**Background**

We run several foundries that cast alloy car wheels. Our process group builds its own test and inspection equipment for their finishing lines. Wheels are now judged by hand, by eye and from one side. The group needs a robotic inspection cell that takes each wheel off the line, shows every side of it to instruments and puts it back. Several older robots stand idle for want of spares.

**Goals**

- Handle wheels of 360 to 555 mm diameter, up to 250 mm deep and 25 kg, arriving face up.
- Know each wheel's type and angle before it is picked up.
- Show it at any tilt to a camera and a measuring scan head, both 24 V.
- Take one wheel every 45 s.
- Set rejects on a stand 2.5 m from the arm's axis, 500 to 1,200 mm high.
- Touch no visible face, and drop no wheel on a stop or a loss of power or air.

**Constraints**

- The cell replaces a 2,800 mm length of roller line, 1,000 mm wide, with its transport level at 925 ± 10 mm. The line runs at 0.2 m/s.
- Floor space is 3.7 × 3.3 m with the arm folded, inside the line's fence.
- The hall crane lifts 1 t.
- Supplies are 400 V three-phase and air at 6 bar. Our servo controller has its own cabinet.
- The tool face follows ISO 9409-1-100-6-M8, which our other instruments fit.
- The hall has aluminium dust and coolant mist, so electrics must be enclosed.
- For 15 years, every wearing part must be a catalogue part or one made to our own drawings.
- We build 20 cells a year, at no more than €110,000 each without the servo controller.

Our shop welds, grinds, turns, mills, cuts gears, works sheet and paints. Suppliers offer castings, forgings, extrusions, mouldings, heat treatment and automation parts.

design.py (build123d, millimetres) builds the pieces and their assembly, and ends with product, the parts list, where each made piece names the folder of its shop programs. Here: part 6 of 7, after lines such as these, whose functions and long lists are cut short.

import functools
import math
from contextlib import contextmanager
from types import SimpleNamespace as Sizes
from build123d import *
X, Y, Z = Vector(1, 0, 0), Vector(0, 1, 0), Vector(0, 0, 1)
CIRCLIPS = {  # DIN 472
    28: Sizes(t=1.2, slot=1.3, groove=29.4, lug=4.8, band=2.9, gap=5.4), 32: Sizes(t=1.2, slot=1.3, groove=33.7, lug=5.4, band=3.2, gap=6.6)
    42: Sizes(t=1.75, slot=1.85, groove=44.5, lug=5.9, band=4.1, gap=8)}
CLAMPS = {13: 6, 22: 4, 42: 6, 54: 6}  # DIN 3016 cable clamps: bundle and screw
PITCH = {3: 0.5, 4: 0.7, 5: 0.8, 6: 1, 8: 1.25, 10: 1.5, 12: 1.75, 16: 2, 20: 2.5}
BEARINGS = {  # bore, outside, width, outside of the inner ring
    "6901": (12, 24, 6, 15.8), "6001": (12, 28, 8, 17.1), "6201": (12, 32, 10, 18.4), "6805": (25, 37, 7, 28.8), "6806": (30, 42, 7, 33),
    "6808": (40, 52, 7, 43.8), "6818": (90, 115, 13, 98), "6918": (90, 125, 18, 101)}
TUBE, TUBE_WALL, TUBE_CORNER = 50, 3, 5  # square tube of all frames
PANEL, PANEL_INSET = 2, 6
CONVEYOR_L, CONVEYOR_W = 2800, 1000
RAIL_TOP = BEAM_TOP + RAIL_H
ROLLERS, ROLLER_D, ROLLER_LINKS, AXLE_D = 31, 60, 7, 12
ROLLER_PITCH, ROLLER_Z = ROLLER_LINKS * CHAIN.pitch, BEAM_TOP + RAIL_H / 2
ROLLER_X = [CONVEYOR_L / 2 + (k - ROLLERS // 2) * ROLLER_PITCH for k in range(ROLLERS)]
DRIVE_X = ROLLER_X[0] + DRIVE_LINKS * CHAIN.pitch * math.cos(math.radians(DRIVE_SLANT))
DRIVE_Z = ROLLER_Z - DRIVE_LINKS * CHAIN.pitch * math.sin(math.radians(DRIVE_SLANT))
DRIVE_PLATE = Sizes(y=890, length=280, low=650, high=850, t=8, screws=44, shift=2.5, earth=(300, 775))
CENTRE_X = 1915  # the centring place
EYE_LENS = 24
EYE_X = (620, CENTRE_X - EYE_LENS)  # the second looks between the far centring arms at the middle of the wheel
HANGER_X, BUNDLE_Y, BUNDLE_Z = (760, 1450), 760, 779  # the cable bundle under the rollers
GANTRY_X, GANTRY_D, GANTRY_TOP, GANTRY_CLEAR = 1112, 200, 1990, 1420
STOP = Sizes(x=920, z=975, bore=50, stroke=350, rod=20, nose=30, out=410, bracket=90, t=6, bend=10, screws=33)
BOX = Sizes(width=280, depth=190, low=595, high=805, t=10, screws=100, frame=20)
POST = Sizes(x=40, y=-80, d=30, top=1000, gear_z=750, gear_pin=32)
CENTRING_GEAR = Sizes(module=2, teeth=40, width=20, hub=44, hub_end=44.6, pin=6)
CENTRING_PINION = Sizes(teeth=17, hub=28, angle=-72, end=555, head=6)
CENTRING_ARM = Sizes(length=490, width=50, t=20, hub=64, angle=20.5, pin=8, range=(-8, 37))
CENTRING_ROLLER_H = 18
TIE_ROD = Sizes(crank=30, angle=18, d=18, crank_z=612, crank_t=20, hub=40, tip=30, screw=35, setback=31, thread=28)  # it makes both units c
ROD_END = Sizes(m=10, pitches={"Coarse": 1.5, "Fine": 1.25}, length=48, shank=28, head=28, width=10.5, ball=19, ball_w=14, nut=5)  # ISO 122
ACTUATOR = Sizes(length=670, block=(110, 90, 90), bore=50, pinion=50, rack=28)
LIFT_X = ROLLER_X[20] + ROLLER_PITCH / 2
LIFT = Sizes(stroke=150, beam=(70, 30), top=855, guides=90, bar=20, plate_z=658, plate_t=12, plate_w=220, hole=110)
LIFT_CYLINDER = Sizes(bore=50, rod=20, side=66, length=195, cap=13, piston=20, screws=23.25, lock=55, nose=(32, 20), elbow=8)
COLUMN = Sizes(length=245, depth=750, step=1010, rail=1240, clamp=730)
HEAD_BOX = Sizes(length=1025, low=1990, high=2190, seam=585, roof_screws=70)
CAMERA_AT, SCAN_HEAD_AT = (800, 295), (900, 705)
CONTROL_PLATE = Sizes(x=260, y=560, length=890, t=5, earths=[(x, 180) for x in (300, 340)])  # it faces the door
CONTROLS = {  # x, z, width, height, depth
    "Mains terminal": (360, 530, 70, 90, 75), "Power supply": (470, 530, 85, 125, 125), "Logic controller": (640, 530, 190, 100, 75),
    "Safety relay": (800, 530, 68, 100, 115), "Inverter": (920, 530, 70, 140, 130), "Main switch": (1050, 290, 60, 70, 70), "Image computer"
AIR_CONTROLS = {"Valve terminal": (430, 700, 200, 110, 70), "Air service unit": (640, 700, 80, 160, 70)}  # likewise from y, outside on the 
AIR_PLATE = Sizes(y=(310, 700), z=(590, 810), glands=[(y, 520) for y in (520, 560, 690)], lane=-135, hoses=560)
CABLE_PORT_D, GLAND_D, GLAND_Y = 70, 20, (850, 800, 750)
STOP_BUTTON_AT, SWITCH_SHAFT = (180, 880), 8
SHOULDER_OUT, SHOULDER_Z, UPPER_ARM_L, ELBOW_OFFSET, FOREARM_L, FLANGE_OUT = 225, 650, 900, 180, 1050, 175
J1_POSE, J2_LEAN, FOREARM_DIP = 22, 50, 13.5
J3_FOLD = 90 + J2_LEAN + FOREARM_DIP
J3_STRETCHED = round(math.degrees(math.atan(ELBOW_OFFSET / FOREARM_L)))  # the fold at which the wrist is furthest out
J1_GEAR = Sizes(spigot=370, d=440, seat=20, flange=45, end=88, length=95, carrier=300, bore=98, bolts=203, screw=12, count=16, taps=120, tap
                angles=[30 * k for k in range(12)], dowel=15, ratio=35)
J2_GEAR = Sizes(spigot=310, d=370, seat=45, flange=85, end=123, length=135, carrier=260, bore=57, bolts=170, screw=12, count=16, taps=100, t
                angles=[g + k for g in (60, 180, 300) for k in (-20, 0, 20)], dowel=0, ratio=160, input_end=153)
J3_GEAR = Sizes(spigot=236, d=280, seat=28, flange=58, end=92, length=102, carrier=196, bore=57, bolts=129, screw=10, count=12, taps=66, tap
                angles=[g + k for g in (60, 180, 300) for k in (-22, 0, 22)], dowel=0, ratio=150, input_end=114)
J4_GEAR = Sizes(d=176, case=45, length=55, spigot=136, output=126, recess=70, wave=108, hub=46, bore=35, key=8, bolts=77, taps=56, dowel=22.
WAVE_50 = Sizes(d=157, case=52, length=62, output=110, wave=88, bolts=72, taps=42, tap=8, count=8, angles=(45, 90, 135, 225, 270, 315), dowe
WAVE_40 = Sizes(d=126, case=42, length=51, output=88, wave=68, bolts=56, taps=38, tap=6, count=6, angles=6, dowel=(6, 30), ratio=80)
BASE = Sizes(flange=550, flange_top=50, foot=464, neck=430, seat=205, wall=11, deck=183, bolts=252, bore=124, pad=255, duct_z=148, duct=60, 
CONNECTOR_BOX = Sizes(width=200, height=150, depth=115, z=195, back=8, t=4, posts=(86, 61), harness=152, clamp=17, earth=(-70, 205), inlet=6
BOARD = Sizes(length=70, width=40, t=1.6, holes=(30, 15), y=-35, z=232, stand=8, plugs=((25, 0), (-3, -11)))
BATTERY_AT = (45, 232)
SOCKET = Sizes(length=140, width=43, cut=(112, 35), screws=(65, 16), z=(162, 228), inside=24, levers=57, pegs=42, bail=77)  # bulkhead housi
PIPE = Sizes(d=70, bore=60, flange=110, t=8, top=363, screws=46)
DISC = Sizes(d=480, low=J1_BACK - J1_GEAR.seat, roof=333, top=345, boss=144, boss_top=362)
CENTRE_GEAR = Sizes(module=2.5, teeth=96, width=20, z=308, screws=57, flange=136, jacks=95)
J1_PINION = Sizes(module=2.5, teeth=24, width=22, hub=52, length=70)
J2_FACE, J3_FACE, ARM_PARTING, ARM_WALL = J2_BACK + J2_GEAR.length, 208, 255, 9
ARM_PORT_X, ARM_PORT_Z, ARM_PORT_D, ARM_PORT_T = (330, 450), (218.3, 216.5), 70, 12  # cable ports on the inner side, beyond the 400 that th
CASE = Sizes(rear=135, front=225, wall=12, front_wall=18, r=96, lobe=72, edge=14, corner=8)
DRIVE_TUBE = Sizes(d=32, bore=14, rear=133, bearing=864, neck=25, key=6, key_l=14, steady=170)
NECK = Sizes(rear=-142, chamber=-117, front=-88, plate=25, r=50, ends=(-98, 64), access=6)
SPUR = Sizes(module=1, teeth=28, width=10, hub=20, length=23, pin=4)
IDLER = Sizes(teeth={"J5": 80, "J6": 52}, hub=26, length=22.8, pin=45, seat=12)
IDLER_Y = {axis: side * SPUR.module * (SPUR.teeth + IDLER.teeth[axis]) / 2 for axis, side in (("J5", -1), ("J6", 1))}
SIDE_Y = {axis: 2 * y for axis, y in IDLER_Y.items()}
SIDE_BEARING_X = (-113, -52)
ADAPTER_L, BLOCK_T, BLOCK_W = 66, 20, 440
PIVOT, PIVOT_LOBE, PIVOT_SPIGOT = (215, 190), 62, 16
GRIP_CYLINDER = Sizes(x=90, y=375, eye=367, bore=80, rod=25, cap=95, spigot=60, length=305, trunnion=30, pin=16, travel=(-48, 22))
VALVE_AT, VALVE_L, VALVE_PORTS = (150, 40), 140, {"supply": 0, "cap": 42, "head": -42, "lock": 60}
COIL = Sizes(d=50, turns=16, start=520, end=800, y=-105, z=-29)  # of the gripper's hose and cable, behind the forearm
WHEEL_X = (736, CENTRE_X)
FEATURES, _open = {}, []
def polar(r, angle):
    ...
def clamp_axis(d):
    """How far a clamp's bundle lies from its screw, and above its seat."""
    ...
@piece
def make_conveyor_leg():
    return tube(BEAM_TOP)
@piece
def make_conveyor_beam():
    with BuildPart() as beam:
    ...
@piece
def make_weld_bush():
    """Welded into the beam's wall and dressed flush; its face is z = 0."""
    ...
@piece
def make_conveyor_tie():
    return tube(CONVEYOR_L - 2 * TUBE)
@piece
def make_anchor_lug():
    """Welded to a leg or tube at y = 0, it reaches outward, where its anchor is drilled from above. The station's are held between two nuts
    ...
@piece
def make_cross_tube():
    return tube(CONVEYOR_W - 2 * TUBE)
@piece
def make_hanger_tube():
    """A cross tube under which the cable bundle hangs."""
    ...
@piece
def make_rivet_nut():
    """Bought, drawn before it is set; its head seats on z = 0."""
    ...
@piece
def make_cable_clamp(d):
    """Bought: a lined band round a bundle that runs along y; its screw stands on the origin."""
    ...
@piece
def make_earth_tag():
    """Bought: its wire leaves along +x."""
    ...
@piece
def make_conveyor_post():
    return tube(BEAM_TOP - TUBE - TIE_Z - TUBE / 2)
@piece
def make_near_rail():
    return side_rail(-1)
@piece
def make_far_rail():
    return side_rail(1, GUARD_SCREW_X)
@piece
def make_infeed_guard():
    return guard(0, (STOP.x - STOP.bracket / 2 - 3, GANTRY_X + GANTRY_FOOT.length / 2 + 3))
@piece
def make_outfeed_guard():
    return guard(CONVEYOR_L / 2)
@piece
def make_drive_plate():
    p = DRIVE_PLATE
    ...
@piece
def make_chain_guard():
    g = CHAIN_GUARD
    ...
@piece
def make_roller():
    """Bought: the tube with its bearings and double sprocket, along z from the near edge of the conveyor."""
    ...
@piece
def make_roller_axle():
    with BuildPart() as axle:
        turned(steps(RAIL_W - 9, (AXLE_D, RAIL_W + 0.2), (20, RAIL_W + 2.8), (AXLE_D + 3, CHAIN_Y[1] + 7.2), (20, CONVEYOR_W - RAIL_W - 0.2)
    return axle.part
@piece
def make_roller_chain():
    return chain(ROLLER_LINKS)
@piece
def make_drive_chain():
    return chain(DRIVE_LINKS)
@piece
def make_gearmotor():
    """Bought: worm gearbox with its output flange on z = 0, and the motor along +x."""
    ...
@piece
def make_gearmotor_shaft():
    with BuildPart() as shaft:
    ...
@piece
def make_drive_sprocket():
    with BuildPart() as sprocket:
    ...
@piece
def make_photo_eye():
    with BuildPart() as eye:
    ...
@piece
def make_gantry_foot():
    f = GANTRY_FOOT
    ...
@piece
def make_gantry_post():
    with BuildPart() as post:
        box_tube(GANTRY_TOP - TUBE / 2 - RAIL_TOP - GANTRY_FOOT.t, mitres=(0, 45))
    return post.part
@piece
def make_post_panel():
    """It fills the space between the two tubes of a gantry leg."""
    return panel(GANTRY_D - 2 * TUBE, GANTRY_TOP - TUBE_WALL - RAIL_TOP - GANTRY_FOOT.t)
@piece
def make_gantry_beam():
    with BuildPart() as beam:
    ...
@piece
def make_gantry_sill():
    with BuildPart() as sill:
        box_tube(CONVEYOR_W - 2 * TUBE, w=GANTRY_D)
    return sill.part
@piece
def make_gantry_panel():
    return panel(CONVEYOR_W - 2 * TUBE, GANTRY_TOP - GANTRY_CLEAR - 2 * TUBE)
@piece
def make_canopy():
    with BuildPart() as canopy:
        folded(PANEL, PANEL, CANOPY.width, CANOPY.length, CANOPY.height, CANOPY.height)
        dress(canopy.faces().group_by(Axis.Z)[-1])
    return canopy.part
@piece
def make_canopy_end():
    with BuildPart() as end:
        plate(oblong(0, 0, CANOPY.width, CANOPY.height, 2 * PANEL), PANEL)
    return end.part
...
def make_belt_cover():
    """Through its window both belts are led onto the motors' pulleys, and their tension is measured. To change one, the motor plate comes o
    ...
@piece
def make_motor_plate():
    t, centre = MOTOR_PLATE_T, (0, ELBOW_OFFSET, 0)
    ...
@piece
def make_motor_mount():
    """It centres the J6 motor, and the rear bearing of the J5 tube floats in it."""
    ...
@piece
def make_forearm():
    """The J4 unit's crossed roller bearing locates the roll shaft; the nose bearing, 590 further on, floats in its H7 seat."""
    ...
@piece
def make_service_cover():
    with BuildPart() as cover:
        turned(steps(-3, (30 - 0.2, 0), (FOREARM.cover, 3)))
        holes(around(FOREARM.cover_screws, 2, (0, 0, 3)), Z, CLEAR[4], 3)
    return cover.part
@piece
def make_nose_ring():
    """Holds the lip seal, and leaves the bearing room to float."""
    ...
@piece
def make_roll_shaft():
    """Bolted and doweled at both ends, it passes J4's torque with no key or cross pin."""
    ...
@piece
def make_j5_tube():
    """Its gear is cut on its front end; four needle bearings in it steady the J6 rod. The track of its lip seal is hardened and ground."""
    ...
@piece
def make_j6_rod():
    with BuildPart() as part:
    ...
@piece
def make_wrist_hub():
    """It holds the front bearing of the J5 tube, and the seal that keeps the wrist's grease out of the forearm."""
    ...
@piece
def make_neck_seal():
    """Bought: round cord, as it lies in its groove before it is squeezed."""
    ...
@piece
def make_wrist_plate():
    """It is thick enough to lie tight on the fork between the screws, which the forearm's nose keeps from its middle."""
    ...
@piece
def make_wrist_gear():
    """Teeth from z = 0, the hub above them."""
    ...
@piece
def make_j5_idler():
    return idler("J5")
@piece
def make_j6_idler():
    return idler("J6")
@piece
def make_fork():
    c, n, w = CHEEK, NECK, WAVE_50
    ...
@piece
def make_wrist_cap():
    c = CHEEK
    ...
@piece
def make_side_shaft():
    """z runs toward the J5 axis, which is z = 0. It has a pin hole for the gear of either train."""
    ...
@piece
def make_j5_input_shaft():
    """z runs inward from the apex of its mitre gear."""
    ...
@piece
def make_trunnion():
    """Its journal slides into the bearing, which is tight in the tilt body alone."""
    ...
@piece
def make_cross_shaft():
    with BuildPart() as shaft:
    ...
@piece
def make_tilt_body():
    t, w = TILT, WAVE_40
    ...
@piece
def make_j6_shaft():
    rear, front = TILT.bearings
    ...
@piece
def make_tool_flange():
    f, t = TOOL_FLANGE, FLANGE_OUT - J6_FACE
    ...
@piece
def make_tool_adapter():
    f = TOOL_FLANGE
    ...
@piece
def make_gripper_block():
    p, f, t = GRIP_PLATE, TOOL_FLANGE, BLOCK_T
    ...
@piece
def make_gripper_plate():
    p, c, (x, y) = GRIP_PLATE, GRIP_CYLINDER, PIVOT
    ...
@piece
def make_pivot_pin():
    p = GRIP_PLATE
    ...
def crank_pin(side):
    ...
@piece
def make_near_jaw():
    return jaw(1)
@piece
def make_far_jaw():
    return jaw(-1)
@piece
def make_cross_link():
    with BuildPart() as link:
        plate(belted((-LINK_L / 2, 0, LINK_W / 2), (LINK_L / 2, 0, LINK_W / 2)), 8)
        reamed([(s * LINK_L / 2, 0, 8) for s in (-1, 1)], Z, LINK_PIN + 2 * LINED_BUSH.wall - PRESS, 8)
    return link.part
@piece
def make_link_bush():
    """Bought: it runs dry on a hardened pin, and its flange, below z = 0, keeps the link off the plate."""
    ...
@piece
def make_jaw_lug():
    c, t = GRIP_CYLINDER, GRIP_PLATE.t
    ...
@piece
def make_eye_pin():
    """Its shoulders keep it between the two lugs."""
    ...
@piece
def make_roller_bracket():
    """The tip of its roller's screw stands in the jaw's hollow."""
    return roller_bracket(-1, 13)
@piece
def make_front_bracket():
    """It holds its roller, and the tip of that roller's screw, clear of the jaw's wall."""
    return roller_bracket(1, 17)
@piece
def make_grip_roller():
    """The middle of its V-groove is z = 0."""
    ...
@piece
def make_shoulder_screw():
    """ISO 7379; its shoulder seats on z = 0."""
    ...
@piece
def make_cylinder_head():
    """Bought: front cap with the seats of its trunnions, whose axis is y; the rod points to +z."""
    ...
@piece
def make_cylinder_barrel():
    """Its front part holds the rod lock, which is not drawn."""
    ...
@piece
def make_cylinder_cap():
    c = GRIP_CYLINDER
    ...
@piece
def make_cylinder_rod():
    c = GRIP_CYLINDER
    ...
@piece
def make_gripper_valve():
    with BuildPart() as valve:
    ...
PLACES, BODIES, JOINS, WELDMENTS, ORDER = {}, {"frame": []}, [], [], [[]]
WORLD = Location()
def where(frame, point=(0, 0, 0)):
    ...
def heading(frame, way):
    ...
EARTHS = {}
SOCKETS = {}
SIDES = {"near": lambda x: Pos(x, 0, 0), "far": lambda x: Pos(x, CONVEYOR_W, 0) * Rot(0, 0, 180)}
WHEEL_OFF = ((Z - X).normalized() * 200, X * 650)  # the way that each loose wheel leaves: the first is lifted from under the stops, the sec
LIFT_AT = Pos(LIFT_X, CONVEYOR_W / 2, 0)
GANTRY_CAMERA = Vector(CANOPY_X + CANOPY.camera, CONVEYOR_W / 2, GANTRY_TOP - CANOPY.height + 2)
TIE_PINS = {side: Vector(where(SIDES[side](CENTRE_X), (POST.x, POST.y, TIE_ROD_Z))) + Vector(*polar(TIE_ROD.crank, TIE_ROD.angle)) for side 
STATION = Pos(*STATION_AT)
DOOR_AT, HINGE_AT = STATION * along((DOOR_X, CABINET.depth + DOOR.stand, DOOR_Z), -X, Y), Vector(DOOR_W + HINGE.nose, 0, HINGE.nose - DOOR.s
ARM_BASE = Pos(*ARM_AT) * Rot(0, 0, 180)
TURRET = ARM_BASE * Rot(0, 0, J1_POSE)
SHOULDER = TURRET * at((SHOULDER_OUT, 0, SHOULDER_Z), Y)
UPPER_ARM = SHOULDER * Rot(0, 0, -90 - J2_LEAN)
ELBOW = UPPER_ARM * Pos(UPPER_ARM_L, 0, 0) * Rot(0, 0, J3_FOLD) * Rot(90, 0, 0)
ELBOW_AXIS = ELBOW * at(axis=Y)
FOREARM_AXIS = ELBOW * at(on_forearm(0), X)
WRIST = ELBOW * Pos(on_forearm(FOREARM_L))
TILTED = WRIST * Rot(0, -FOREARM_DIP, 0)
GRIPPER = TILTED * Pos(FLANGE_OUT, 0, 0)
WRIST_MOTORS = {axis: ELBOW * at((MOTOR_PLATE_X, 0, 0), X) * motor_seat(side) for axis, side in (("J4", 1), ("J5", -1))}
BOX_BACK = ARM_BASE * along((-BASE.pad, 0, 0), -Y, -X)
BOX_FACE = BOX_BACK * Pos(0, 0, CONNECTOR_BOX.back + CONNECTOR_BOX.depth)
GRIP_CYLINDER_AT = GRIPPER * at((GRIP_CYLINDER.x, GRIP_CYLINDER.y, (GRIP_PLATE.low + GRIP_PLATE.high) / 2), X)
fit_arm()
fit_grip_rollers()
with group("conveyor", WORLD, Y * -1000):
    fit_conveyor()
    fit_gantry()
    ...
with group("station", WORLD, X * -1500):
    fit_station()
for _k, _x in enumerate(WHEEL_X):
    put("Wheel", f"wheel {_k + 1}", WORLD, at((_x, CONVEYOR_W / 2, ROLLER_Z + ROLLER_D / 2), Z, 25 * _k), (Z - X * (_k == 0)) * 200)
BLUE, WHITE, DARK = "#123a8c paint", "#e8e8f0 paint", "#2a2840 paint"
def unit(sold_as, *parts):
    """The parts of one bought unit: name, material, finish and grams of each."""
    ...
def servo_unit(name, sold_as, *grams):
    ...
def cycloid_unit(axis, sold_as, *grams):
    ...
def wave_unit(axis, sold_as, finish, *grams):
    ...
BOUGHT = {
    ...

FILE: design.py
    **servo_unit("J3", "2.9 kW, 400 V, 18.6 N m, 4500 rpm at most", 9000, 3500, 3000, 500), **servo_unit("Wrist", "1.5 kW, 400 V, 4.8 N m, 5000 rpm at most", 3200, 1300, 900, 200),
    **cycloid_unit("J1", "with hollow shaft, 35 to 1, 3136 N m", 33000, 27000, 1700, 2000, 4500),
    **cycloid_unit("J2", "160 to 1, 4500 N m", 24000, 30000, 1500, 1700, 3600), **cycloid_unit("J3", "150 to 1, 1600 N m", 9500, 10500, 1100, 1000, 1700),
    **wave_unit("J4", "50, 100 to 1, 330 N m, hollow shaft 35", WHITE, 4000, 2300, 1500), **wave_unit("J5", "50, 100 to 1, 330 N m", WHITE, 3600, 1900, 600),
    **wave_unit("J6", "40, 80 to 1, 190 N m", WHITE, 1900, 1000, 350),
    **unit("conveyor roller 60 x 850 with sprung axle, ball bearings and double sprocket 08B, 12 teeth", ("Roller", "steel", "#f2f2f4 paint", 2900), ("Roller axle", "steel", "zinc steel", 1150)),
    **unit("roller chain 08B-1, 26 pitches", ("Roller chain", "steel", "grey steel", 230)), **unit("roller chain 08B-1, 44 pitches", ("Drive chain", "steel", "grey steel", 390)),
    **unit("worm gear motor 0.4 kW, 400 V, 20 to 1, 70 rpm", ("Gearmotor", "aluminium", BLUE, 8800), ("Gearmotor shaft", "steel", "steel", 330)),
    **unit("sprocket 08B, 12 teeth, bore 18 with keyway", ("Drive sprocket", "steel", "steel", 190)),
    **unit("photo eye 24 V, diffuse", ("Photo eye", "PBT-GF30", "black plastic", 40)),
    **unit("camera 24 V with C-mount lens and ring light", ("Camera", "aluminium", "#3c3a58 paint", 900)),
    **unit("measuring scan head 24 V with class 2 laser diode and flat-field lens", ("Scan head", "aluminium", "#b8b8cc paint", 2600)),
    **unit("round air cylinder 50 x 350 with exhaust throttles, magnetic piston with two end switches, 1178 N at 6 bar", ("Stop barrel", "aluminium", "#d8dce8 paint", 900),
           ("Stop end cap", "aluminium", "black paint", 200), ("Stop rod", "steel", "chrome", 1200)),
    **unit("mounting nut M30 x 1.5", ("Nose nut", "steel", "blackened steel", 60)), **unit("rubber buffer 25 x 20 with a steel stud M6 x 18", ("Stop buffer", "rubber", "black rubber", 20)),
    **unit("rack and pinion air rotary actuator, bore 50, 180 degrees, 26 N m at 6 bar, with stop screws, end cushions, exhaust throttles and two end switches", ("Rotary actuator", "aluminium", "#b4b8d4 paint", 6000),
           ("Actuator pinion", "steel", "steel", 1000)),
    **unit("compact air cylinder 50 x 150 with spring-applied rod lock of 1400 N, end cushions and exhaust throttles, magnetic piston with two end switches, 1178 N at 6 bar", ("Lift cylinder", "aluminium", "aluminium", 1400),
           ("Lift lock", "aluminium", "aluminium", 750), ("Lift piston", "steel", "chrome", 790)),
    **unit("flanged sintered bronze bush 20 x 24 x 12", ("Bush", "bronze", "bronze", 19)),
    **{name: part for thread, pitch in ROD_END.pitches.items() for name, part in (
        unit(f"male rod end ISO 12240-4, bore 10, M10 x {pitch}, PTFE-lined", (f"{thread} rod end", "steel", "zinc steel", 50), (f"{thread} rod end ball", "bearing steel", "steel", 17))
        | unit(f"thin lock nut M10 x {pitch}", (f"{thread} lock nut", "steel", "zinc steel", 7))).items()},
    "Crank screw": {"bought": f"ISO4762 M{ROD_END.m}x{TIE_ROD.screw}"},
    **unit("swivel castor 50 with brake, stem M12, 150 kg", ("Castor", "steel", "#2a2840 paint", 380)),
    **unit("mains terminal with earth bar and fuses, 400 V 16 A, 6 A for each branch", ("Mains terminal", "PA6", "grey plastic", 450)),
    **unit("main switch 3-pole, 400 V 20 A, base mounted, with extension shaft", ("Main switch", "PA6", "black plastic", 380)),
    **unit("weld-on door hinge, lower half, barrel 16 x 40 with a pin of 8", ("Hinge pin", "steel", BLUE, 70)),
    **unit("weld-on door hinge, upper half, barrel 16 x 40 with a leaf", ("Hinge socket", "steel", BLUE, 75)),
    **unit("self-adhesive gasket strip 10 x 8, closed-cell EPDM foam", ("Door gasket", "foam", "black rubber", 35)),
    **unit("lockable door coupling handle for a 22 mm hole", ("Main switch handle", "PA6", "red plastic", 45)),
    **unit("air filter and regulator with automatic drain, lockable hand valve and 24 V soft-start and dump valve", ("Air service unit", "aluminium", "aluminium", 900)),
    **unit("cable gland M20 x 1.5, cable 7 to 13 mm, long thread", ("Cable gland", "PA6", "grey plastic", 13)), **unit("gland lock nut M20 x 1.5", ("Gland nut", "PA6", "grey plastic", 2)),
    **unit("bare ring terminal 6 mm2, M5", ("Earth tag", "copper", "tin", 2.2)), **unit("serrated lock washer 5.3 x 10", ("Serrated washer", "spring steel", "zinc steel", 0.3)),
    **unit("blind rivet nut M6, flat head, sheet 0.5-3, steel", ("Rivet nut", "steel", "zinc steel", 4.8)), "Earth stud": {"bought": "STUD M5x12"},
    **{f"Cable clamp {d}": {"bought": f"lined cable clamp DIN 3016, {d} x 15", "material": "steel", "finish": "black rubber", "grams": round(0.6 * d)} for d in CLAMPS},
    **unit("power supply 240 W, 24 V out, 230 V in", ("Power supply", "aluminium", "aluminium", 1000)),
    **unit("programmable logic controller 24 V with fieldbus", ("Logic controller", "PC", "dark grey plastic", 600)),
    **unit("two-channel safety relay 24 V", ("Safety relay", "PC", "yellow plastic", 300)),
    **unit("inverter 0.4 kW, 400 V, with safe torque off", ("Inverter", "PC", "dark grey plastic", 900)),
    **unit("fanless image computer 24 V", ("Image computer", "aluminium", "black paint", 3500)),
    **unit("valve terminal IP65, five 5/2 valves and a 3/2 valve, with silencers, 24 V", ("Valve terminal", "aluminium", "aluminium", 1100)),
    **unit("emergency stop button 22 mm, two opening contacts", ("Stop button", "PA6", "red plastic", 60)), **unit("panel nut M22 x 1.5", ("Button nut", "PA6", "black plastic", 5)),
    **unit("cast alloy wheel, 15 inch, the customer's work", ("Wheel", "aluminium", "#a8acc8 paint", 7000)),
    **unit("motor plug M23, keyed", ("Motor plug", "zinc", "#1c1a30 paint", 110)),
    **unit("heavy-duty modular connector 24B with two levers, coded: three power modules of 4 x 40 A and three signal modules of 17 contacts", ("Base socket", "aluminium", "grey paint", 380)),
    **unit("bulkhead push-in fitting 8 mm, M14 x 1.5", ("Air inlet", "brass", "nickel", 25)), **unit("lock nut M14 x 1.5", ("Inlet nut", "brass", "nickel", 8)),
    **unit("screw plug DIN908 M12x1.5, steel, hexagon socket 6", ("Grease plug", "steel", "zinc steel", 13)),
    **unit("flat sealing ring DIN 7603 12 x 15.5 x 1.5, copper, for M12", ("Sealing ring", "copper", "copper", 1)),
    **unit("shim ring 12 x 18 x 1, steel, DIN 988", ("Shim", "steel", "steel", 1.1)), **unit("hardened shim ring 10 x 16 x 2, steel, DIN 988", ("Rod shim", "steel", "steel", 1.9)),
    **unit("hardened thick washer 6.4 x 14 x 3", ("Thick washer M6", "steel", "blackened steel", 2.9)),
    **unit("thick washer DIN 7349 8.4 x 21 x 4", ("Thick washer M8", "steel", "zinc steel", 9)), **unit("rubber grommet for a 20 hole", ("Gantry grommet", "rubber", "black rubber", 2.5)),
    **unit("hexagon standoff M6 x 30", ("Clamp standoff", "steel", "zinc steel", 20)),
    **unit("hexagon standoff M3 x 8", ("Board standoff", "brass", "brass", 1.5)), **unit("hexagon standoff M5 x 115", ("Box standoff", "steel", "zinc steel", 48)),
    **unit("hexagon standoff M5 x 55", ("Guard standoff", "steel", "zinc steel", 23)), **unit("rubber grommet for a 70 hole in a wall of up to 12", ("Port grommet", "rubber", "black rubber", 22)),
    **unit("membrane cable entry grommet IP54 for a 70 hole", ("Side grommet", "rubber", "black rubber", 17)), **unit("blind rubber grommet for a 70 hole", ("Blind grommet", "rubber", "black rubber", 17)),
    **unit("primary lithium battery pack 3.6 V, 5.4 Ah, with its own fuse, for encoders", ("Battery pack", "PP", "black plastic", 45)), **unit("holding clip 34 x 54", ("Battery clip", "PA6", "black plastic", 9)),
    **unit("rotary shaft seal 70 x 90 x 10", ("Pipe seal", "rubber", "black rubber", 50)), **unit("rotary shaft seal 105 x 120 x 7", ("Roll seal", "rubber", "black rubber", 35)),
    **unit("rotary shaft seal 30 x 45 x 7", ("Tube seal", "rubber", "black rubber", 12)), "Pipe O-ring": {"bought": "ORING 66.8x2"},
    **unit("O-ring 168 x 2, NBR 70", ("Neck seal", "rubber NBR", "black rubber", 2)),
    **unit("timing pulley HTD 5M, 40 teeth, no flanges, bore 19 with keyway", ("Motor pulley", "aluminium", "aluminium", 170)),
    **unit("timing pulley HTD 5M, 48 teeth, two flanges, bore 46 with keyway", ("J4 pulley", "aluminium", "aluminium", 120)),
    **unit("timing pulley HTD 5M, 48 teeth, two flanges, bore 30 with keyway", ("J5 pulley", "aluminium", "aluminium", 165)),
    **unit("timing belt HTD 5M, 15 wide, 490 long", ("Belt", "rubber", "black rubber", 25)),
    **unit("needle bearing HK1210", ("Needle bearing HK1210", "bearing steel", "grey steel", 4.6)),
    **unit("sealed needle bearing HK1216-2RS", ("Needle bearing HK1216", "bearing steel", "grey steel", 11)),
    **unit("hardened thrust washer AS1226, 12 x 26 x 1", ("Thrust washer", "bearing steel", "steel", 3.2)),
    **unit("hardened dowel pin ISO 8734 12 x 45", ("Idler pin", "bearing steel", "steel", 40)),
    **unit("metal bellows coupling 40 x 50, 15 N m, bores 19 and 12 with keyways", ("Coupling", "aluminium", "aluminium", 130)),
    **unit("mitre gear, module 1.5, 20 teeth, hardened", ("Side mitre", "steel", "blackened steel", 45)),
    **unit("mitre gear, module 1.5, 17 teeth, hardened", ("Mitre gear", "steel", "blackened steel", 32)),
    **unit("round air cylinder 80 x 70 with hardened front trunnions, spring-applied rod lock of 5000 N, rod eye, exhaust throttles and two end switches, 3016 N at 6 bar",
           ("Cylinder head", "aluminium", "#16142a paint", 850), ("Cylinder trunnion", "bearing steel", "steel", 73),
           ("Cylinder barrel", "aluminium", "#e0e0ea paint", 1900), ("Cylinder cap", "aluminium", "#16142a paint", 600), ("Cylinder rod", "steel", "chrome", 2100)),
    **unit("valve block 24 V: a bistable 5/2 valve with pilot check valve, a 3/2 valve for a rod lock, and two switch inputs", ("Gripper valve", "aluminium", "black paint", 330)),
    **unit("hardened dowel pin ISO 8734 12 x 30", ("Link pin", "bearing steel", "steel", 26)),
    **unit("flanged PTFE-lined bush ISO 3547, 12 x 14 x 9", ("Link bush", "bronze", "grey steel", 4)), **unit("PTFE-lined bush ISO 3547, 16 x 18 x 15", ("Eye bush", "bronze", "grey steel", 6)),
    **unit("shoulder screw ISO 7379, 10 x 12, M8", ("Shoulder screw", "steel", "blackened steel", 22)), **unit("large washer 8.4 x 24 x 2", ("Large washer", "steel", "blackened steel", 6))}
BOUGHT["Wheel"]["prop"] = BOUGHT["Belt"]["flexible"] = True

def standard_part(name):
    kind, _, size = name.rpartition(" ")
    if name.startswith("Bearing"):
        code = kind.split()[1]
        if code in ("6805", "6901", "6001", "6201"):
            return {"bought": "BEARING " + code}
        small, d, width, _ = BEARINGS[code]
        return {"bought": f"sealed deep groove ball bearing {code}, {small} x {d} x {width}", "material": "bearing steel", "finish": "steel"}
    if kind == "Spring pin":
        return {"bought": f"slotted spring pin ISO 8752 {size.replace('x', ' x ')}, heavy duty", "material": "spring steel", "finish": "blackened steel"}
    if kind == "Diamond pin":
        return {"bought": f"hardened diamond locating pin {size.replace('x', ' x ')}, shank m6", "material": "bearing steel", "finish": "steel"}
    if kind == "Circlip":
        return {"bought": f"bore circlip DIN 472 {size} x {CIRCLIPS[int(size)].t}", "material": "spring steel", "finish": "blackened steel", "flexible": True}
    if kind == "Key":
        return {"bought": "parallel key DIN 6885 A " + size, "material": "steel C45", "finish": "steel"}
    return {"bought": {"Screw": "ISO4762 ", "Button screw": "ISO7380 ", "Set screw": "ISO4026 ", "Pin": "ISO2338 ", "Nut": "ISO4032 ", "Washer": "ISO7089 ", "O-ring": "ORING "}[kind] + size}


def threads(part):
    return [{"male": getattr(f, "male", False), "d": f.d, "pitch": f.pitch, "from": list(p), "to": list(p - f.way * f.depth)}
            for f in FEATURES[id(part)] if f.kind in ("tap", "thread") for p in f.points]


def seams(copies, boxes):
    """The pairs of a weldment that touch along more than a corner; tubes are welded all round, and sheets in stitches."""
    pairs = []
    for k, a in enumerate(copies):
        for b in copies[:k]:
            shared = sorted(min(boxes[a].max.dot(u), boxes[b].max.dot(u)) - max(boxes[a].min.dot(u), boxes[b].min.dot(u)) for u in (X, Y, Z))
            if shared[0] > -0.01 and shared[1] > 1 and shared[2] > 15 and boxes[a, "solid"].distance_to(boxes[b, "solid"]) < 0.05:
                pairs.append([a, b, "weld"])
    return pairs


# ================================================================ how it moves
JOINTS, COUPLES, DRIVES = [], [], []


def joint(name, parent, frame, axis=Z, point=(0, 0, 0), moves=None, kind="hinge", span=None, **words):
    JOINTS.append({"name": name, "type": kind, "on": parent, "moves": moves or name, "at": where(frame, point), "axis": heading(frame, axis), **({"range": list(span)} if span else {}), **words})


def couple(follows, drive, ratio, follower, driver, **words):
    COUPLES.append({"follows": follows, "drive": drive, **({"ratio": ratio} if ratio else {}), "between": [follower, driver], **words})


def drive(name, fixed, moving, rated, peak, speed, **words):
    DRIVES.append({"joint": name, "by": [fixed, moving], "rated": rated, "peak": peak, "speed": speed, **words})


# The six axes end at the controller's limits, and the brakes hold them. Within the cell it keeps J2 and J3 clear of the station and the floor.
joint("J1", "frame", ARM_BASE, moves="turret", span=(-180 - J1_POSE, 180 - J1_POSE))
joint("J2", "turret", SHOULDER, moves="upper arm", span=(J2_LEAN - 90, J2_LEAN + 135))
joint("J3", "upper arm", ELBOW_AXIS, moves="elbow", span=(J3_STRETCHED - 135 - J3_FOLD, J3_STRETCHED + 155 - J3_FOLD))
joint("J4", "elbow", WRIST, X, moves="fork", span=(-360, 360))
joint("J5", "fork", WRIST, Y, moves="tilt", span=(FOREARM_DIP - 120, FOREARM_DIP + 120))
joint("J6", "tilt", GRIPPER, X, moves="flange", span=(-360, 360))

joint("centre gear", "turret", TURRET)
joint("J1 rotor", "turret", TURRET, point=J1_MOTOR_AT)
joint("J2 rotor", "turret", SHOULDER)
joint("J3 rotor", "elbow", ELBOW_AXIS)
joint("J4 input", "elbow", FOREARM_AXIS, point=(0, 0, CASE.front))
couple("centre gear", "J1", -J1_GEAR.ratio, "J1 input gear-1", "J1 reducer carrier-1", unit=True)
couple("J1 rotor", "centre gear", -CENTRE_GEAR.teeth / J1_PINION.teeth, "J1 pinion-1", "Centre gear-1")
couple("J2 rotor", "J2", J2_GEAR.ratio, "J2 input gear-1", "J2 reducer carrier-1", unit=True)
couple("J3 rotor", "J3", -J3_GEAR.ratio, "J3 input gear-1", "J3 reducer carrier-1", unit=True)
couple("J4 input", "J4", -J4_GEAR.ratio, "J4 wave generator-1", "J4 reducer output-1", unit=True)

joint("J5 input", "fork", WRIST, Y)
joint("J6 shaft", "tilt", TILTED, X)
joint("cross shaft", "fork", WRIST, Y)
couple("J5 input", "J5", -WAVE_50.ratio, "J5 wave generator-1", "J5 reducer output-1", unit=True)
couple("J6 shaft", "J6", -WAVE_40.ratio, "J6 wave generator-1", "J6 reducer output-1", unit=True)
# The cross shaft also turns as J5 tilts, and both wrist motors as J4 rolls; the controller adds these turns, and the couples leave them out
couple("cross shaft", "J6 shaft", -1, "Mitre gear-2", "Mitre gear-1")
for _k, (_axis, _shaft, _centre, _gear) in enumerate((("J5", "J5 input", "J5 tube", "J5 tube-1"), ("J6", "cross shaft", "J6 rotor", "Wrist gear-1")), 1):
    joint(f"{_axis} side shaft", "fork", WRIST, X, (SIDE_BEARING_X[0], SIDE_Y[_axis], 0))
    joint(f"{_axis} idler", "fork", WRIST, X, (NECK.chamber, IDLER_Y[_axis], 0))
    joint(_centre, "fork", FOREARM_AXIS, Z, (0, 0, DRIVE_TUBE.bearing))
    couple(f"{_axis} side shaft", _shaft, 1 if _axis == "J5" else -1, f"Side mitre-{_k + 2}", f"Side mitre-{_k}")
    couple(f"{_axis} idler", f"{_axis} side shaft", -SPUR.teeth / IDLER.teeth[_axis], f"{_axis} idler-1", f"Wrist gear-{_k + 1}")
    couple(_centre, f"{_axis} idler", -IDLER.teeth[_axis] / SPUR.teeth, _gear, f"{_axis} idler-1")
for _k, (_axis, _shaft) in enumerate((("J4", "J4 input"), ("J5", "J5 tube")), 1):
    joint(f"{_axis} rotor", "elbow", WRIST_MOTORS[_axis])
    couple(f"{_axis} rotor", _shaft, None, f"Motor pulley-{_k}", f"{_axis} pulley-1", belt=f"Belt-{_k}")

# Rated torques are the reducers', which the motors give at 80% efficiency in J1 to J3 and about 60% in the wrist. The controller holds each peak down to what its reducer bears.
drive("J1", "J1 motor-1", "J1 rotor-1", 3000, 7500, 170, brake=True)
drive("J2", "J2 motor-1", "J2 rotor-1", 4500, 11000, 150, brake=True)
drive("J3", "J3 motor-1", "J3 rotor-1", 1600, 3900, 160, brake=True)
drive("J4", "Wrist motor-1", "Wrist rotor-1", 330, 686, 200, brake=True)
drive("J5", "Wrist motor-2", "Wrist rotor-2", 330, 686, 180, brake=True, **{"with": "J4"})
drive("J6", "Wrist motor-3", "Wrist rotor-3", 190, 398, 280, brake=True, **{"with": "J5"})  # it turns with J4 as well

joint("gripper cylinder", "flange", GRIP_CYLINDER_AT, Y, span=(-11, 11))
joint("grip", "gripper cylinder", GRIP_CYLINDER_AT, moves="gripper rod", kind="slide", span=GRIP_CYLINDER.travel)
joint("near jaw", "flange", GRIPPER, Z, (*PIVOT, 40), span=(-8, 16))
joint("far jaw", "flange", GRIPPER, Z, (PIVOT[0], -PIVOT[1], 40), span=(-16, 8))
joint("cross link", "near jaw", GRIPPER, Z, (*crank_pin(1), 9), span=(-22, 22))
# The stroke takes wheels of 360 to 555, and ends on the wheel. Air alone holds a wheel of 415 against a pull of 1070 N, and one of 555 against 630.
# The rod lock closes on every grip before the arm moves, which raises these to 3000 and 1800; 25 kg at full reach and speed pull with 700.
drive("grip", "Cylinder barrel-1", "Cylinder rod-1", 2700, 3016, 80)
LOOPS = [{"between": ["gripper rod", "near jaw"], "at": where(GRIPPER, (GRIP_CYLINDER.eye, GRIP_CYLINDER.y, 40)), "axis": [0, 0, 1]},
         {"between": ["cross link", "far jaw"], "at": where(GRIPPER, (*crank_pin(-1), 9)), "axis": [0, 0, 1]}]

for _k, _side in enumerate(SIDES, 1):
    joint(f"{_side} stop", "frame", SIDES[_side](STOP.x), Y, (0, 0, STOP.z), kind="slide", span=(-STOP.stroke, 0))
    drive(f"{_side} stop", f"Stop barrel-{_k}", f"Stop rod-{_k}", 990, 1178, 300)
    joint(f"{_side} drive arm", "frame", SIDES[_side](CENTRE_X), -Z, (POST.x, POST.y, BOX.high), span=CENTRING_ARM.range)
    joint(f"{_side} idle arm", "frame", SIDES[_side](CENTRE_X), -Z, (-POST.x, POST.y, BOX.high))
    couple(f"{_side} idle arm", f"{_side} drive arm", -1, f"Centring gear-{2 * _k}", f"Centring gear-{2 * _k - 1}")
    joint(f"{_side} pinion", "frame", SIDES[_side](CENTRE_X), -Z, PINION_AT + Z * BOX.high)
    couple(f"{_side} pinion", f"{_side} drive arm", -CENTRING_GEAR.teeth / CENTRING_PINION.teeth, f"Centring pinion-{_k}", f"Centring gear-{2 * _k - 1}")
    drive(f"{_side} drive arm", f"Rotary actuator-{_k}", f"Actuator pinion-{_k}", 60, 60, 45)
for _place, _arm in zip(PLACES["Centring roller"], (f"{_side} {_role} arm" for _side in SIDES for _role in ("drive", "idle"))):
    joint(f"{_arm} roller", _arm, _place, Z, (0, 0, CENTRING_ROLLER_H / 2))
for _k, (_x, _off, _words) in enumerate(zip(WHEEL_X, WHEEL_OFF, ({}, {"after": {"near drive arm": CENTRING_ARM.range[1]}})), 1):
    joint(f"wheel {_k}", "frame", WORLD, _off.normalized(), (_x, CONVEYOR_W / 2, RAIL_TOP), kind="slide", span=(0, round(_off.length)), loose=True, **_words)
joint("lift", "frame", LIFT_AT, Z, (0, 0, LIFT.top), kind="slide", span=(0, LIFT.stroke))
drive("lift", "Lift cylinder-1", "Lift piston-1", 1060, 1178, 300, brake=True)
joint("tie rod", "near drive arm", WORLD, Z, TIE_PINS["near"], span=(-45, 45))
LOOPS.append({"between": ["tie rod", "far drive arm"], "at": where(WORLD, TIE_PINS["far"]), "axis": [0, 0, 1]})

UNSCREWED = {f"door screw {k + 1}": 360 * 14 for k in range(len(DOOR_SCREWS))}
for (_name, _out), _spot in zip(UNSCREWED.items(), DOOR_SCREWS):
    joint(_name, "frame", DOOR_AT, Z, (*_spot, 0), kind="screw", span=(0, _out), pitch=PITCH[8], comes_out=True)
joint("door", "frame", DOOR_AT, Y, HINGE_AT + Y * (DOOR_H / 2), span=(0, 182), after=UNSCREWED, holds_by="hand")

joint("conveyor drive", "frame", WORLD, Y, (DRIVE_X, DRIVE_PLATE.y, DRIVE_Z))
drive("conveyor drive", "Gearmotor-1", "Gearmotor shaft-1", 40, 80, 420)

for _k, _x in enumerate(ROLLER_X, 1):
    joint(f"roller {_k}", "frame", WORLD, Y, (_x, CONVEYOR_W / 2, ROLLER_Z))
    _before = (f"roller {_k - 1}", f"Roller-{_k - 1}", f"Roller chain-{_k // 2 + ROLLERS // 2 * (_k % 2)}") if _k > 1 else ("conveyor drive", "Drive sprocket-1", "Drive chain-1")
    couple(f"roller {_k}", _before[0], None, f"Roller-{_k}", _before[1], belt=_before[2])


def pose(*angles):
    return {f"J{k + 1}": angle for k, angle in enumerate(angles)}


# On the lift, the held wheel's underside lies on the raised blades, at 1072, so that its crest meets the middle of the rollers' grooves.
OVER_LIFT, ON_LIFT = pose(25.6, 29.5, -29.1, 104.7, 57.7, -110.1), pose(25.62, 35.43, -15.22, 121.31, 65.59, -134.71)
SHOW = [
    {"move": {**pose(-22, 10, -22, -86, -7, 86), "near drive arm": CENTRING_ARM.range[1]}, "seconds": 1},
    {"move": {"J6": 110, "wheel 2": WHEEL_OFF[1].length, "conveyor drive": 1240}, "seconds": 1},
    {"move": {**pose(0, -15, -8, 0, 23, 0), "near stop": -STOP.stroke, "far stop": -STOP.stroke}, "seconds": 0.9},
    {"move": {**OVER_LIFT, "lift": LIFT.stroke}, "seconds": 1.2},
    {"move": ON_LIFT, "seconds": 0.6},
    {"move": {"grip": -18}, "seconds": 0.4},
    {"move": {"grip": 0}, "seconds": 0.4},
    {"move": OVER_LIFT, "seconds": 0.6},
    {"move": {"lift": 0, "near drive arm": 0}, "seconds": 0.6}]

EARTH_WIRE = "green plastic"  # green and yellow, 6 mm2 like its tags


def course(body, frame, corners, bend=45):
    """Stations of body, point and direction, on straight runs that arcs join."""
    points = [(frame * Pos(Vector(p))).position for p in corners]
    ways = [(b - a).normalized() for a, b in zip(points, points[1:])]
    stations = [(body, points[0], ways[0])]
    for corner, u, v in zip(points[1:], ways, ways[1:]):
        reach = bend * math.tan(math.radians(u.get_angle(v)) / 2)
        stations += [(body, corner - u * reach, u), (body, corner + v * reach, v)]
    stations.append((body, points[-1], ways[-1]))
    return [s for s, after in zip(stations, stations[1:] + [None]) if not after or (after[1] - s[1]).length > 3]


def strand(stations, shift):
    """One cable of a bundle: it keeps its place beside the middle line."""
    laid, last = [], stations[0][2]
    for body, point, way in stations:
        if last.cross(way).length > 1e-6:
            shift = shift.rotate(Axis((0, 0, 0), last.cross(way)), last.get_angle(way))
        laid.append((body, point + shift, way))
        last = way
    return laid


def cable(d, stations, finish="black rubber"):
    CABLES.append({"d": d, "finish": finish, "through": [[body, [round(v, 1) for v in point], [round(v, 3) for v in way]] for body, point, way in stations]})


def to_plug(axis, frame, corners, bend):
    """The last run of a motor's cable, which ends square on its plug."""
    body, plug = SOCKETS[axis]
    return course(body, WORLD, [where(frame, p) for p in corners] + [where(plug, (0, 0, 103)), where(plug, (0, 0, 50))], bend)


def through(d, k, frame):
    """The middle of a cable clamp, in the sizes of that frame."""
    aside, above = clamp_axis(d)
    return Vector(where(frame.inverse() * PLACES[f"Cable clamp {d}"][k], (-aside, 0, above)))


def coiled(shift):
    """Stations round the coil, a quarter turn apart; shift moves them along it."""
    c, stations = COIL, []
    pitch = (c.end - c.start) / c.turns
    for k in range(4 * c.turns + 1):
        (y, z), (v, w) = polar(c.d / 2, 90 * k), polar(math.pi * c.d, 90 * k + 90)
        point = on_forearm(c.start + shift + pitch * k / 4) + Vector(0, c.y + y, c.z + z)
        stations.append(("elbow", Vector(where(ELBOW, point)), Vector(heading(ELBOW, (pitch, v, w))).normalized()))
    return stations


def lay_arm_cables():
    """The loop at J2 is 1000 long, and its ends part by 630 at most. The coil holds 2500 for the turns of J4, J5 and J6.
    At J3 the harness crosses to the far side outside the elbow's sweep, and comes back round the end of the J3 motor.
    That loop is 1170 long, needs 1100 at most, and twists by 145 degrees each way."""
    ports, inside, s = ARM_PORT_X, ARM_PARTING + 11, SOCKET
    turret, box, under = (through(42, k, frame) for k, frame in enumerate((TURRET, ARM_BASE, ELBOW)))
    forearm, hand = (through(22, k, frame) for k, frame in enumerate((ELBOW, GRIPPER)))
    base = course("frame", ARM_BASE, [box - X * 10, box + X * 57, (-120, 0, 122), (0, 0, 122), (0, 0, BASE.seat)], 60)
    base += course("turret", TURRET, [(0, 0, DISC.top), turret + Z * 10])
    elbow = base + course("turret", TURRET, [(0, 0, 560), (0, 0, 720), (-10, -240, 800), (-20, -240, 870)], 58)
    loop = [(ports[1], 0, -130), (ports[1] + 60, -170, -400), (ports[1] + 260, -230, -430)]
    elbow += course("upper arm", UPPER_ARM, [(ports[0] + 25, 45, -150), (ports[0], 0, 100), (ports[0], 0, inside), (ports[1], 0, inside), *loop], 58)
    elbow += course("elbow", ELBOW, [under - Y * 30, under + Y * 15])
    to_coil = course("elbow", ELBOW, [under + Y * 20, (under.X, -90, under.Z), (200, -105, under.Z), (300, -105, forearm.Z), forearm - X * 40, forearm + X * 20], 40)
    to_hand = course("fork", WRIST, [(-190, -175, -20), (60, -175, -20)]) + course("flange", GRIPPER, [(-20, -200, 20), (hand.X, -200, hand.Z), hand + Y * 4], 30)
    bend, fan = Vector(hand.X, VALVE_AT[0], hand.Z), under + Vector(-10, 60)
    runs = {  # diameter, socket, bundle and last run
        "J1": (13, 0, base, to_plug("J1", TURRET, [(6, -4, 620), (6, -4, 742)], 41)),
        "J4": (9, 1, elbow, to_plug("J4", ELBOW, [fan + Z * 10, fan + Z * 10 + Y * 100, (-163, 73, -30)], 40)),
        "J2": (13, 0, base, to_plug("J2", TURRET, [(16, -10, 590), (32, -30, SHOULDER_Z), (32, -273, SHOULDER_Z)], 41)),
        "J5": (9, 1, elbow, to_plug("J5", ELBOW, [fan - X * 5, fan - X * 5 + Y * 45, (-163, -73, -30)], 40)),
        "J3": (12, 0, elbow, to_plug("J3", ELBOW, [(under.X + 12, -165, under.Z), (under.X + 12, -120, under.Z), (70, -120, under.Z), (70, -229, under.Z)], 38)),
        "J6": (9, 1, elbow, to_plug("J6", ELBOW, [fan - Z * 10, fan - Z * 10 + Y * 70, (-243, 0, -50)], 40)),
        "valve": (6, 1, elbow, strand(to_coil, Vector(heading(ELBOW, Z)) * 7) + coiled(8) + strand(to_hand, Vector(heading(WRIST, Z)) * 7)
                  + course("flange", GRIPPER, [bend - Y * 45 - Z * 7, bend - Z * 24 - Y * 10, (hand.X, VALVE_AT[0], VALVE_AT[1] + 18)], 20))}
    for k, (d, socket, bundle, last) in enumerate(runs.values()):
        y, z = polar(14.5, 360 * k / len(runs))
        cable(d, [("frame", Vector(where(BOX_FACE, (-3 * y, s.z[socket], CONNECTOR_BOX.t - s.inside))), -X)] + strand(bundle, Vector(0, y, z)) + last)
    b = CONNECTOR_BOX
    inlet = course("frame", BOX_BACK, [(b.width / 2 - 14, b.z, b.inlet), (55, b.z, b.inlet), (0, box.Z, b.inlet - 8), (0, box.Z, b.clamp)], 25)[:-1]
    last = course("flange", GRIPPER, [hand + Y * 4, bend, bend - X * 70, (hand.X - 70, *VALVE_AT), (ADAPTER_L - 32, *VALVE_AT)], 25)[1:]
    cable(8, inlet + elbow + to_coil + coiled(0) + to_hand + last, "black plastic")
    c, (middle, z), barrel = GRIP_CYLINDER, VALVE_AT, GRIP_CYLINDER.y - GRIP_CYLINDER.cap / 2
    for port, x, out, corners in (("cap", 15 - c.length, 5, [(-150, 0, 0)]), ("head", -47, 0, [(-5, 0, 0), (-5, 107, 55)]), ("lock", -75, -0.5, [(-15, 0, 0)])):
        start = Vector(0, middle + VALVE_PORTS[port], z)
        end = course("gripper cylinder", GRIPPER, [(c.x + x, barrel - out - gap, z) for gap in (20, 0)])
        cable(6, course("flange", GRIPPER, [start + X * (ADAPTER_L - 32), *[start + Vector(p) for p in corners]], 22) + end, "blue plastic")
    lead = course("flange", GRIPPER, [(ADAPTER_L - 11, middle + VALVE_L / 2, z - 12), (ADAPTER_L - 11, 265, z - 15), (-40, 285, z - 15)], 20)
    cable(4, lead + course("gripper cylinder", GRIPPER, [(-70, barrel + 0.5 - gap, z) for gap in (15, 0)]))  # of both end switches
    top, rear = CONNECTOR_BOX.back + BOARD.stand + BOARD.t + 7, CONNECTOR_BOX.back + CONNECTOR_BOX.depth + CONNECTOR_BOX.t - s.inside
    battery, backup = ((BOARD.y + x, BOARD.z + y) for x, y in BOARD.plugs)
    for side, colour in ((1, "red plastic"), (-1, "black plastic")):
        pole, pin = (BATTERY_AT[0], BATTERY_AT[1] + side * 22), (battery[0], battery[1] + side * 1.25)
        cable(1.5, course("frame", BOX_BACK, [(*pole, CONNECTOR_BOX.back + 20), (*pole, 60), (*pin, 60), (*pin, top)], 15), colour)
    for side, level in zip((-1, 1), s.z):
        start = (backup[0] + 3 * side, backup[1])
        cable(3, course("frame", BOX_BACK, [(*start, top), (*start, 64), (-51, level + 9, 80), (-51, level + 9, rear)], 10))
    tag, pin = Vector(where(BOX_BACK.inverse() * EARTHS["arm"])), Vector(-51, s.z[0] - 9, rear)
    cable(5, course("frame", BOX_BACK, [tag, tag - Y * 35, tag - Y * 35 + Z * 55, pin - Z * 18, pin], 16), EARTH_WIRE)


def lay_cell_cables():
    units, air, shaft = CONTROLS | AIR_CONTROLS, AIR_PLATE, COLUMN.length / 2
    used = {name: 0 for name in units}

    def terminal(name, d, lane):
        """The next free terminal of a control unit, and the point in front of it."""
        middle, z, width, height, depth = units[name]
        aside, z = 8 - width / 2 + used[name] + d / 2, z - height / 2 + 13
        used[name] += d + 3
        if name in AIR_CONTROLS:
            return [(-depth - 12, middle - aside, z), (lane, middle - aside, z)]
        return [(middle + aside, CONTROL_PLATE.y + depth + 12, z), (middle + aside, lane, z)]

    for k, (d, a, b) in enumerate([(12, "Main switch", "Mains terminal"), (6, "Mains terminal", "Power supply"), (8, "Mains terminal", "Inverter"), (5, "Safety relay", "Inverter"),
                                   *[(5, "Power supply", name) for name in ("Logic controller", "Safety relay", "Image computer")],
                                   *[(5, "Logic controller", name) for name in ("Inverter", "Image computer")]]):
        cable(d, course("frame", STATION, terminal(a, d, 790 + 9 * k) + terminal(b, d, 790 + 9 * k)[::-1], max(26, 3.2 * d)), "grey plastic")
    for k, ((y, z), (a, b)) in enumerate(zip(air.glands, (("Power supply", "Valve terminal"), ("Logic controller", "Valve terminal"), ("Safety relay", "Air service unit")))):
        lane, x = 890 - 9 * k, 55 + 9 * k
        cable(7, course("frame", STATION, terminal(a, 7, lane) + [(x, lane, z), (x, y, z), (air.lane, y, z)] + terminal(b, 7, air.lane)[::-1], 26), "grey plastic")
    cable(8, course("frame", STATION, terminal("Air service unit", 8, air.lane - 30) + terminal("Valve terminal", 8, air.lane - 30)[::-1], 26), "blue plastic")
    inlet, (y, z, _, height, depth) = terminal("Air service unit", 8, air.lane), AIR_CONTROLS["Air service unit"]
    for d, start in ((8, inlet), (6, [(-depth / 2, y - 20, z - height / 2)])):  # the hall's air, and the filter's drain
        x, y, _ = start[-1]
        cable(d, course("frame", STATION, start + [(x, y, d / 2), (shaft, y, d / 2)], 30), "blue plastic")
    for y, (d, name, lane, z) in zip(GLAND_Y, ((12, "Main switch", 700, 268), (8, "Safety relay", 910, 230), (7, "Logic controller", 934, 330))):
        run = [(shaft, lane, z), (shaft, y, z), (shaft, y, d / 2), (shaft + 130, y, d / 2)]  # mains, the stop circuit, and the fieldbus to the arm's controller
        cable(d, course("frame", STATION, terminal(name, d, lane) + run, max(30, 3.2 * d)))
    tag = lambda name, *points: [where(EARTHS[name], p) for p in ((0, 0, 0), *points)]
    cable(5, course("frame", WORLD, tag("plate 0", (45, 0, 0), (45, 0, 170)) + [where(STATION, p) for p in terminal("Mains terminal", 5, 735)[::-1]], 16), EARTH_WIRE)
    slack = course("frame", WORLD, tag("plate 1", (45, 0, 0), (45, 0, 330), (-20, 0, 330), (-120, 0, 230), (-300, 0, 230)), 16)
    cable(5, slack + course("door", WORLD, tag("door", (60, 0, 0))[::-1]), EARTH_WIRE)
    cable(5, course("frame", WORLD, tag("conveyor", (160, 0, 0), (160, 0, 158), (115, 0, 158)), 16), EARTH_WIRE)
    y, z = STOP_BUTTON_AT
    cable(5, course("frame", STATION, terminal("Safety relay", 5, 715) + [(85, 715, 560), (85, y, z), (PANEL_INSET + 40, y, z)], 25), "grey plastic")
    for side, (x, y) in ((-1, CAMERA_AT), (1, SCAN_HEAD_AT)):
        middle, clamp = (HEAD_BOX.low + HEAD_BOX.high) / 2, through(13, 0, STATION) + Y * (3.1 * side)
        deck = [(across, clamp.Y, COLUMN.step + z) for across, z in ((clamp.X, -170), (shaft, -70), (shaft, 60), (clamp.X, 170))]
        cable(6, course("frame", STATION, terminal("Image computer", 6, clamp.Y) + [(clamp.X, clamp.Y, 330), *deck, (clamp.X, clamp.Y, middle), (x, y, middle), (x, y, HEAD_BOX.low + 7)], 40))

    # the cables leave the station's side, the hoses join them from below, and one bundle runs along under the rollers
    level, port, hung = BUNDLE_Z, Vector(where(STATION, (shaft, 0, BUNDLE_Z))), through(54, 2, STATION)
    loads = [(9, "Inverter", None, course("frame", WORLD, [(port.X, 800, level - 20), (port.X, 729, level - 50), (port.X, 729, DRIVE_Z - 40), (DRIVE_X + 190, 729, DRIVE_Z - 40)], 28))]

    def branch(d, source, frame, corners):
        """It leaves the bundle square to it; its corners are given from the conveyor's edge."""
        x, (across, y, _) = where(frame, corners[0])[0], corners[0]
        lane = where(frame.inverse(), (x, BUNDLE_Y, level))[1]
        loads.append((d, source, x, course("frame", frame, [(across, lane + math.copysign(70, y - lane), level), *corners], 20)))

    z, beside_box = RAIL_TOP + 24, -BOX.width / 2 - 20
    for x, rise in zip(EYE_X, ([(0, -30, level)], [(beside_box, -30, level), (beside_box, -30, z)])):
        branch(5, "Logic controller", SIDES["far"](x + EYE_LENS), [*rise, (0, -30, z), (0, 7, z)])
    x, z, centre = GANTRY_D / 2 + 8, GANTRY_TOP - TUBE / 2, CONVEYOR_W / 2
    branch(5, "Image computer", SIDES["far"](GANTRY_X), [(x, -12, level), (x, -12, z), (x + 16, centre, z), (-x - 40, centre, z), (-x - 200, centre, z + 12),
                                                         (GANTRY_X - GANTRY_CAMERA.X, centre, z + 12), (GANTRY_X - GANTRY_CAMERA.X, centre, GANTRY_CAMERA.Z + 12)])
    for side in SIDES.values():
        under = STOP.z - STOP.bore / 2 - 3
        branch(6, "Valve terminal", side(STOP.x), [(0, -15, level), (0, -15, under)])
        for d, source, x, y in ((6, "Valve terminal", 8, STOP_REAR - 20), (4, "Logic controller", -8, STOP_REAR / 2)):
            branch(d, source, side(STOP.x), [(x, -25, level), (x, -25, under - 26), (x, y, under - 26), (x, y, under + 1)])
        for d, source, x, y in ((6, "Valve terminal", 6 - ACTUATOR.length / 2, 34), (6, "Valve terminal", ACTUATOR.length / 2 - 6, 34), (4, "Logic controller", 130, ACTUATOR.bore / 2 + 3)):
            x, z = PINION_AT.X + x, BOX.low - ACTUATOR.block[2] / 2 - 8
            branch(d, source, side(CENTRE_X), [(x, 120, level), (x, 120, z), (x, PINION_AT.Y + ACTUATOR.rack + y, z)])
    for d, source, x in ((6, "Valve terminal", 22), (6, "Valve terminal", 10), (4, "Logic controller", -12)):
        z = LIFT_REAR + LIFT_CYLINDER.cap / 2
        branch(d, source, SIDES["far"](LIFT_X), [(x, 360, level), (x, 360, z), (x, centre - LIFT_CYLINDER.side / 2, z)])
    y = centre - LIFT_CYLINDER.side / 2 - LIFT_CYLINDER.elbow
    branch(6, "Valve terminal", SIDES["far"](LIFT_X), [(0, 360, level), (0, 360, z), (0, y, z), (0, y, LIFT_LOCK_Z)])
    outside = [(air.lane, 290, air.hoses), (air.lane, -110, air.hoses), (shaft, -110, air.hoses), (shaft, -110, level)]
    for k, (d, source, x, last) in enumerate(sorted(loads, key=lambda load: load[1] in AIR_CONTROLS)):
        aside, above = (k // 5 - 1.5) * 9.5, (k % 5 - 2) * 8.5 * (-1) ** (k // 5)
        onward = [(port.X, BUNDLE_Y, level), (max(x - 70, port.X + 80), BUNDLE_Y, level)] if x else [(port.X, 900, level)]
        if source in AIR_CONTROLS:
            shift, start, finish = Vector(above, 0, -aside), outside, "blue plastic"
            lead = terminal(source, d, air.lane + above)
            lead += [(*lead[1][:2], air.hoses - aside), Vector(outside[0]) + shift]
        else:
            shift, start, finish = Vector(0, above, aside), [hung + X * 60, (shaft, hung.Y, hung.Z), (shaft, hung.Y, level)], "black rubber"
            lead = terminal(source, d, hung.Y + above) + [hung + shift + X * 160]
            ENTRY_HOLES.append((aside, above, d))
        run = course("frame", WORLD, [where(STATION, p) for p in start] + onward, 60)
        cable(d, course("frame", STATION, lead, 30)[:-1] + strand(run, shift) + last, finish)


# Supply rails:
#   400 V three-phase, 16 A, from the hall through a gland and the main switch to the mains terminal with its fuses. It feeds the inverter (2 A),
#     whose cable reaches the conveyor's gearmotor, and with 230 V the power supply. Their 120 W of heat leave through 4 m2 of cabinet wall, 5 K warm.
#   Earth: from the mains terminal to the control plate, which is welded to the station, and from there to the door; through the gearmotor's
#     cable to the conveyor's frame; and from the arm's controller through the lower base socket to the connector box.
#   24 V, 10 A, from the power supply: logic controller 0.5 A, safety relay 0.2 A, image computer with its two cameras and the scan head 6.5 A,
#     valve terminal 0.5 A, and the end switches of each stop, rotary actuator and the lift, have a cable to the logic controller's inputs.
#   Fieldbus, from the logic controller through a gland to the arm's controller: wheel ready, its place and angle from the image computer, scan and
#     gripper clear. The lift rises only when the centring arms are open, and the rollers run only when it is down and the gripper is clear.
#   Servo power, 400 V, from the six amplifiers of the arm's controller, which stands in a cabinet of its own, to the two sockets on the base: the lower
#     for J1 to J3, the upper for J4 to J6 and the gripper; each motor has a power module and a signal module there. One hybrid cable a motor holds its
#     phases and earth (J1 and J2: 4 mm2 for 16 A, and 59 A for 2 s; J3: 2.5 mm2 for 22 A peak; J4 to J6: 0.75 mm2 for 9 A peak), its brake
#     (24 V, 1.2 A at most, from the controller's brake outputs) and its encoder (5 V, 0.1 A, to the amplifier's input).
#   24 V, 0.4 A, from the arm's controller through the upper socket to the gripper's valve block: three coils, and by a short lead the cylinder's two end switches.
#   3.6 V, under 1 mA, from the battery pack through the battery board, with its fuse and diode, to both sockets: it keeps the six encoders counting.
#   Air, 6 bar, from the hall: through the base's inlet to the gripper's valve block, whose three hoses lead to the cylinder's cap, head and rod lock;
#     and through the air service unit and the valve terminal, both outside the cabinet, to the stops, the rotary actuators, the lift and its rod lock.
#     A one-way throttle in each working port meters the exhaust and sets that drive's speed; after a stop, the service unit lets the pressure rise slowly
#   Stop circuit: the button's two contacts open the safety relay, which vents the conveyor's air and takes the torque off the inverter
#     and, by a cable beside the mains lead, off the six amplifiers; the brakes close, and both rod locks are vented: the gripper stays shut, and the lift where it is.
#     The cell stands within the line's fence, whose gate switches lie in the same circuit
CABLES, ENTRY_HOLES = [], []
lay_arm_cables()
lay_cell_cables()

if __name__ == "__main__":
    assembly = Compound(children=[
        PLACES["Floor plate"][0] * make_floor_plate(),  # Floor plate-1
        *[place * make_pin(12, 40) for place in PLACES["Pin 12x40"]],  # Pin 12x40
        PLACES["Turret"][0] * make_turret(),  # Turret-1
        PLACES["Pipe seal"][0] * make_lip_seal(PIPE.d, 90, 10),  # Pipe seal-1
        PLACES["O-ring 370x3"][0] * make_o_ring(370, 3),  # O-ring 370x3-1
        PLACES["J1 reducer case"][0] * make_reducer_case("J1"),  # J1 reducer case-1
        PLACES["J1 reducer carrier"][0] * make_reducer_carrier("J1"),  # J1 reducer carrier-1
        PLACES["J1 input gear"][0] * make_j1_sun(),  # J1 input gear-1
        *[place * make_ring(J1_GEAR.carrier - 16, J1_GEAR.carrier + 20, MAIN_BEARING) for place in PLACES["J1 main bearing"]],  # J1 main bearing
        *[place * make_cycloid_disc("J1") for place in PLACES["J1 cycloid disc"]],  # J1 cycloid disc
        PLACES["J1 output seal"][0] * make_lip_seal(J1_GEAR.carrier, J1_GEAR.carrier + 20, 10, OUTPUT_LIP),  # J1 output seal-1
        *[place * make_pin(10, 30) for place in PLACES["Pin 10x30"]],  # Pin 10x30
        PLACES["Centre gear"][0] * make_centre_gear(),  # Centre gear-1
        *[place * make_screw(8, 16) for place in PLACES["Screw M8x16"]],  # Screw M8x16
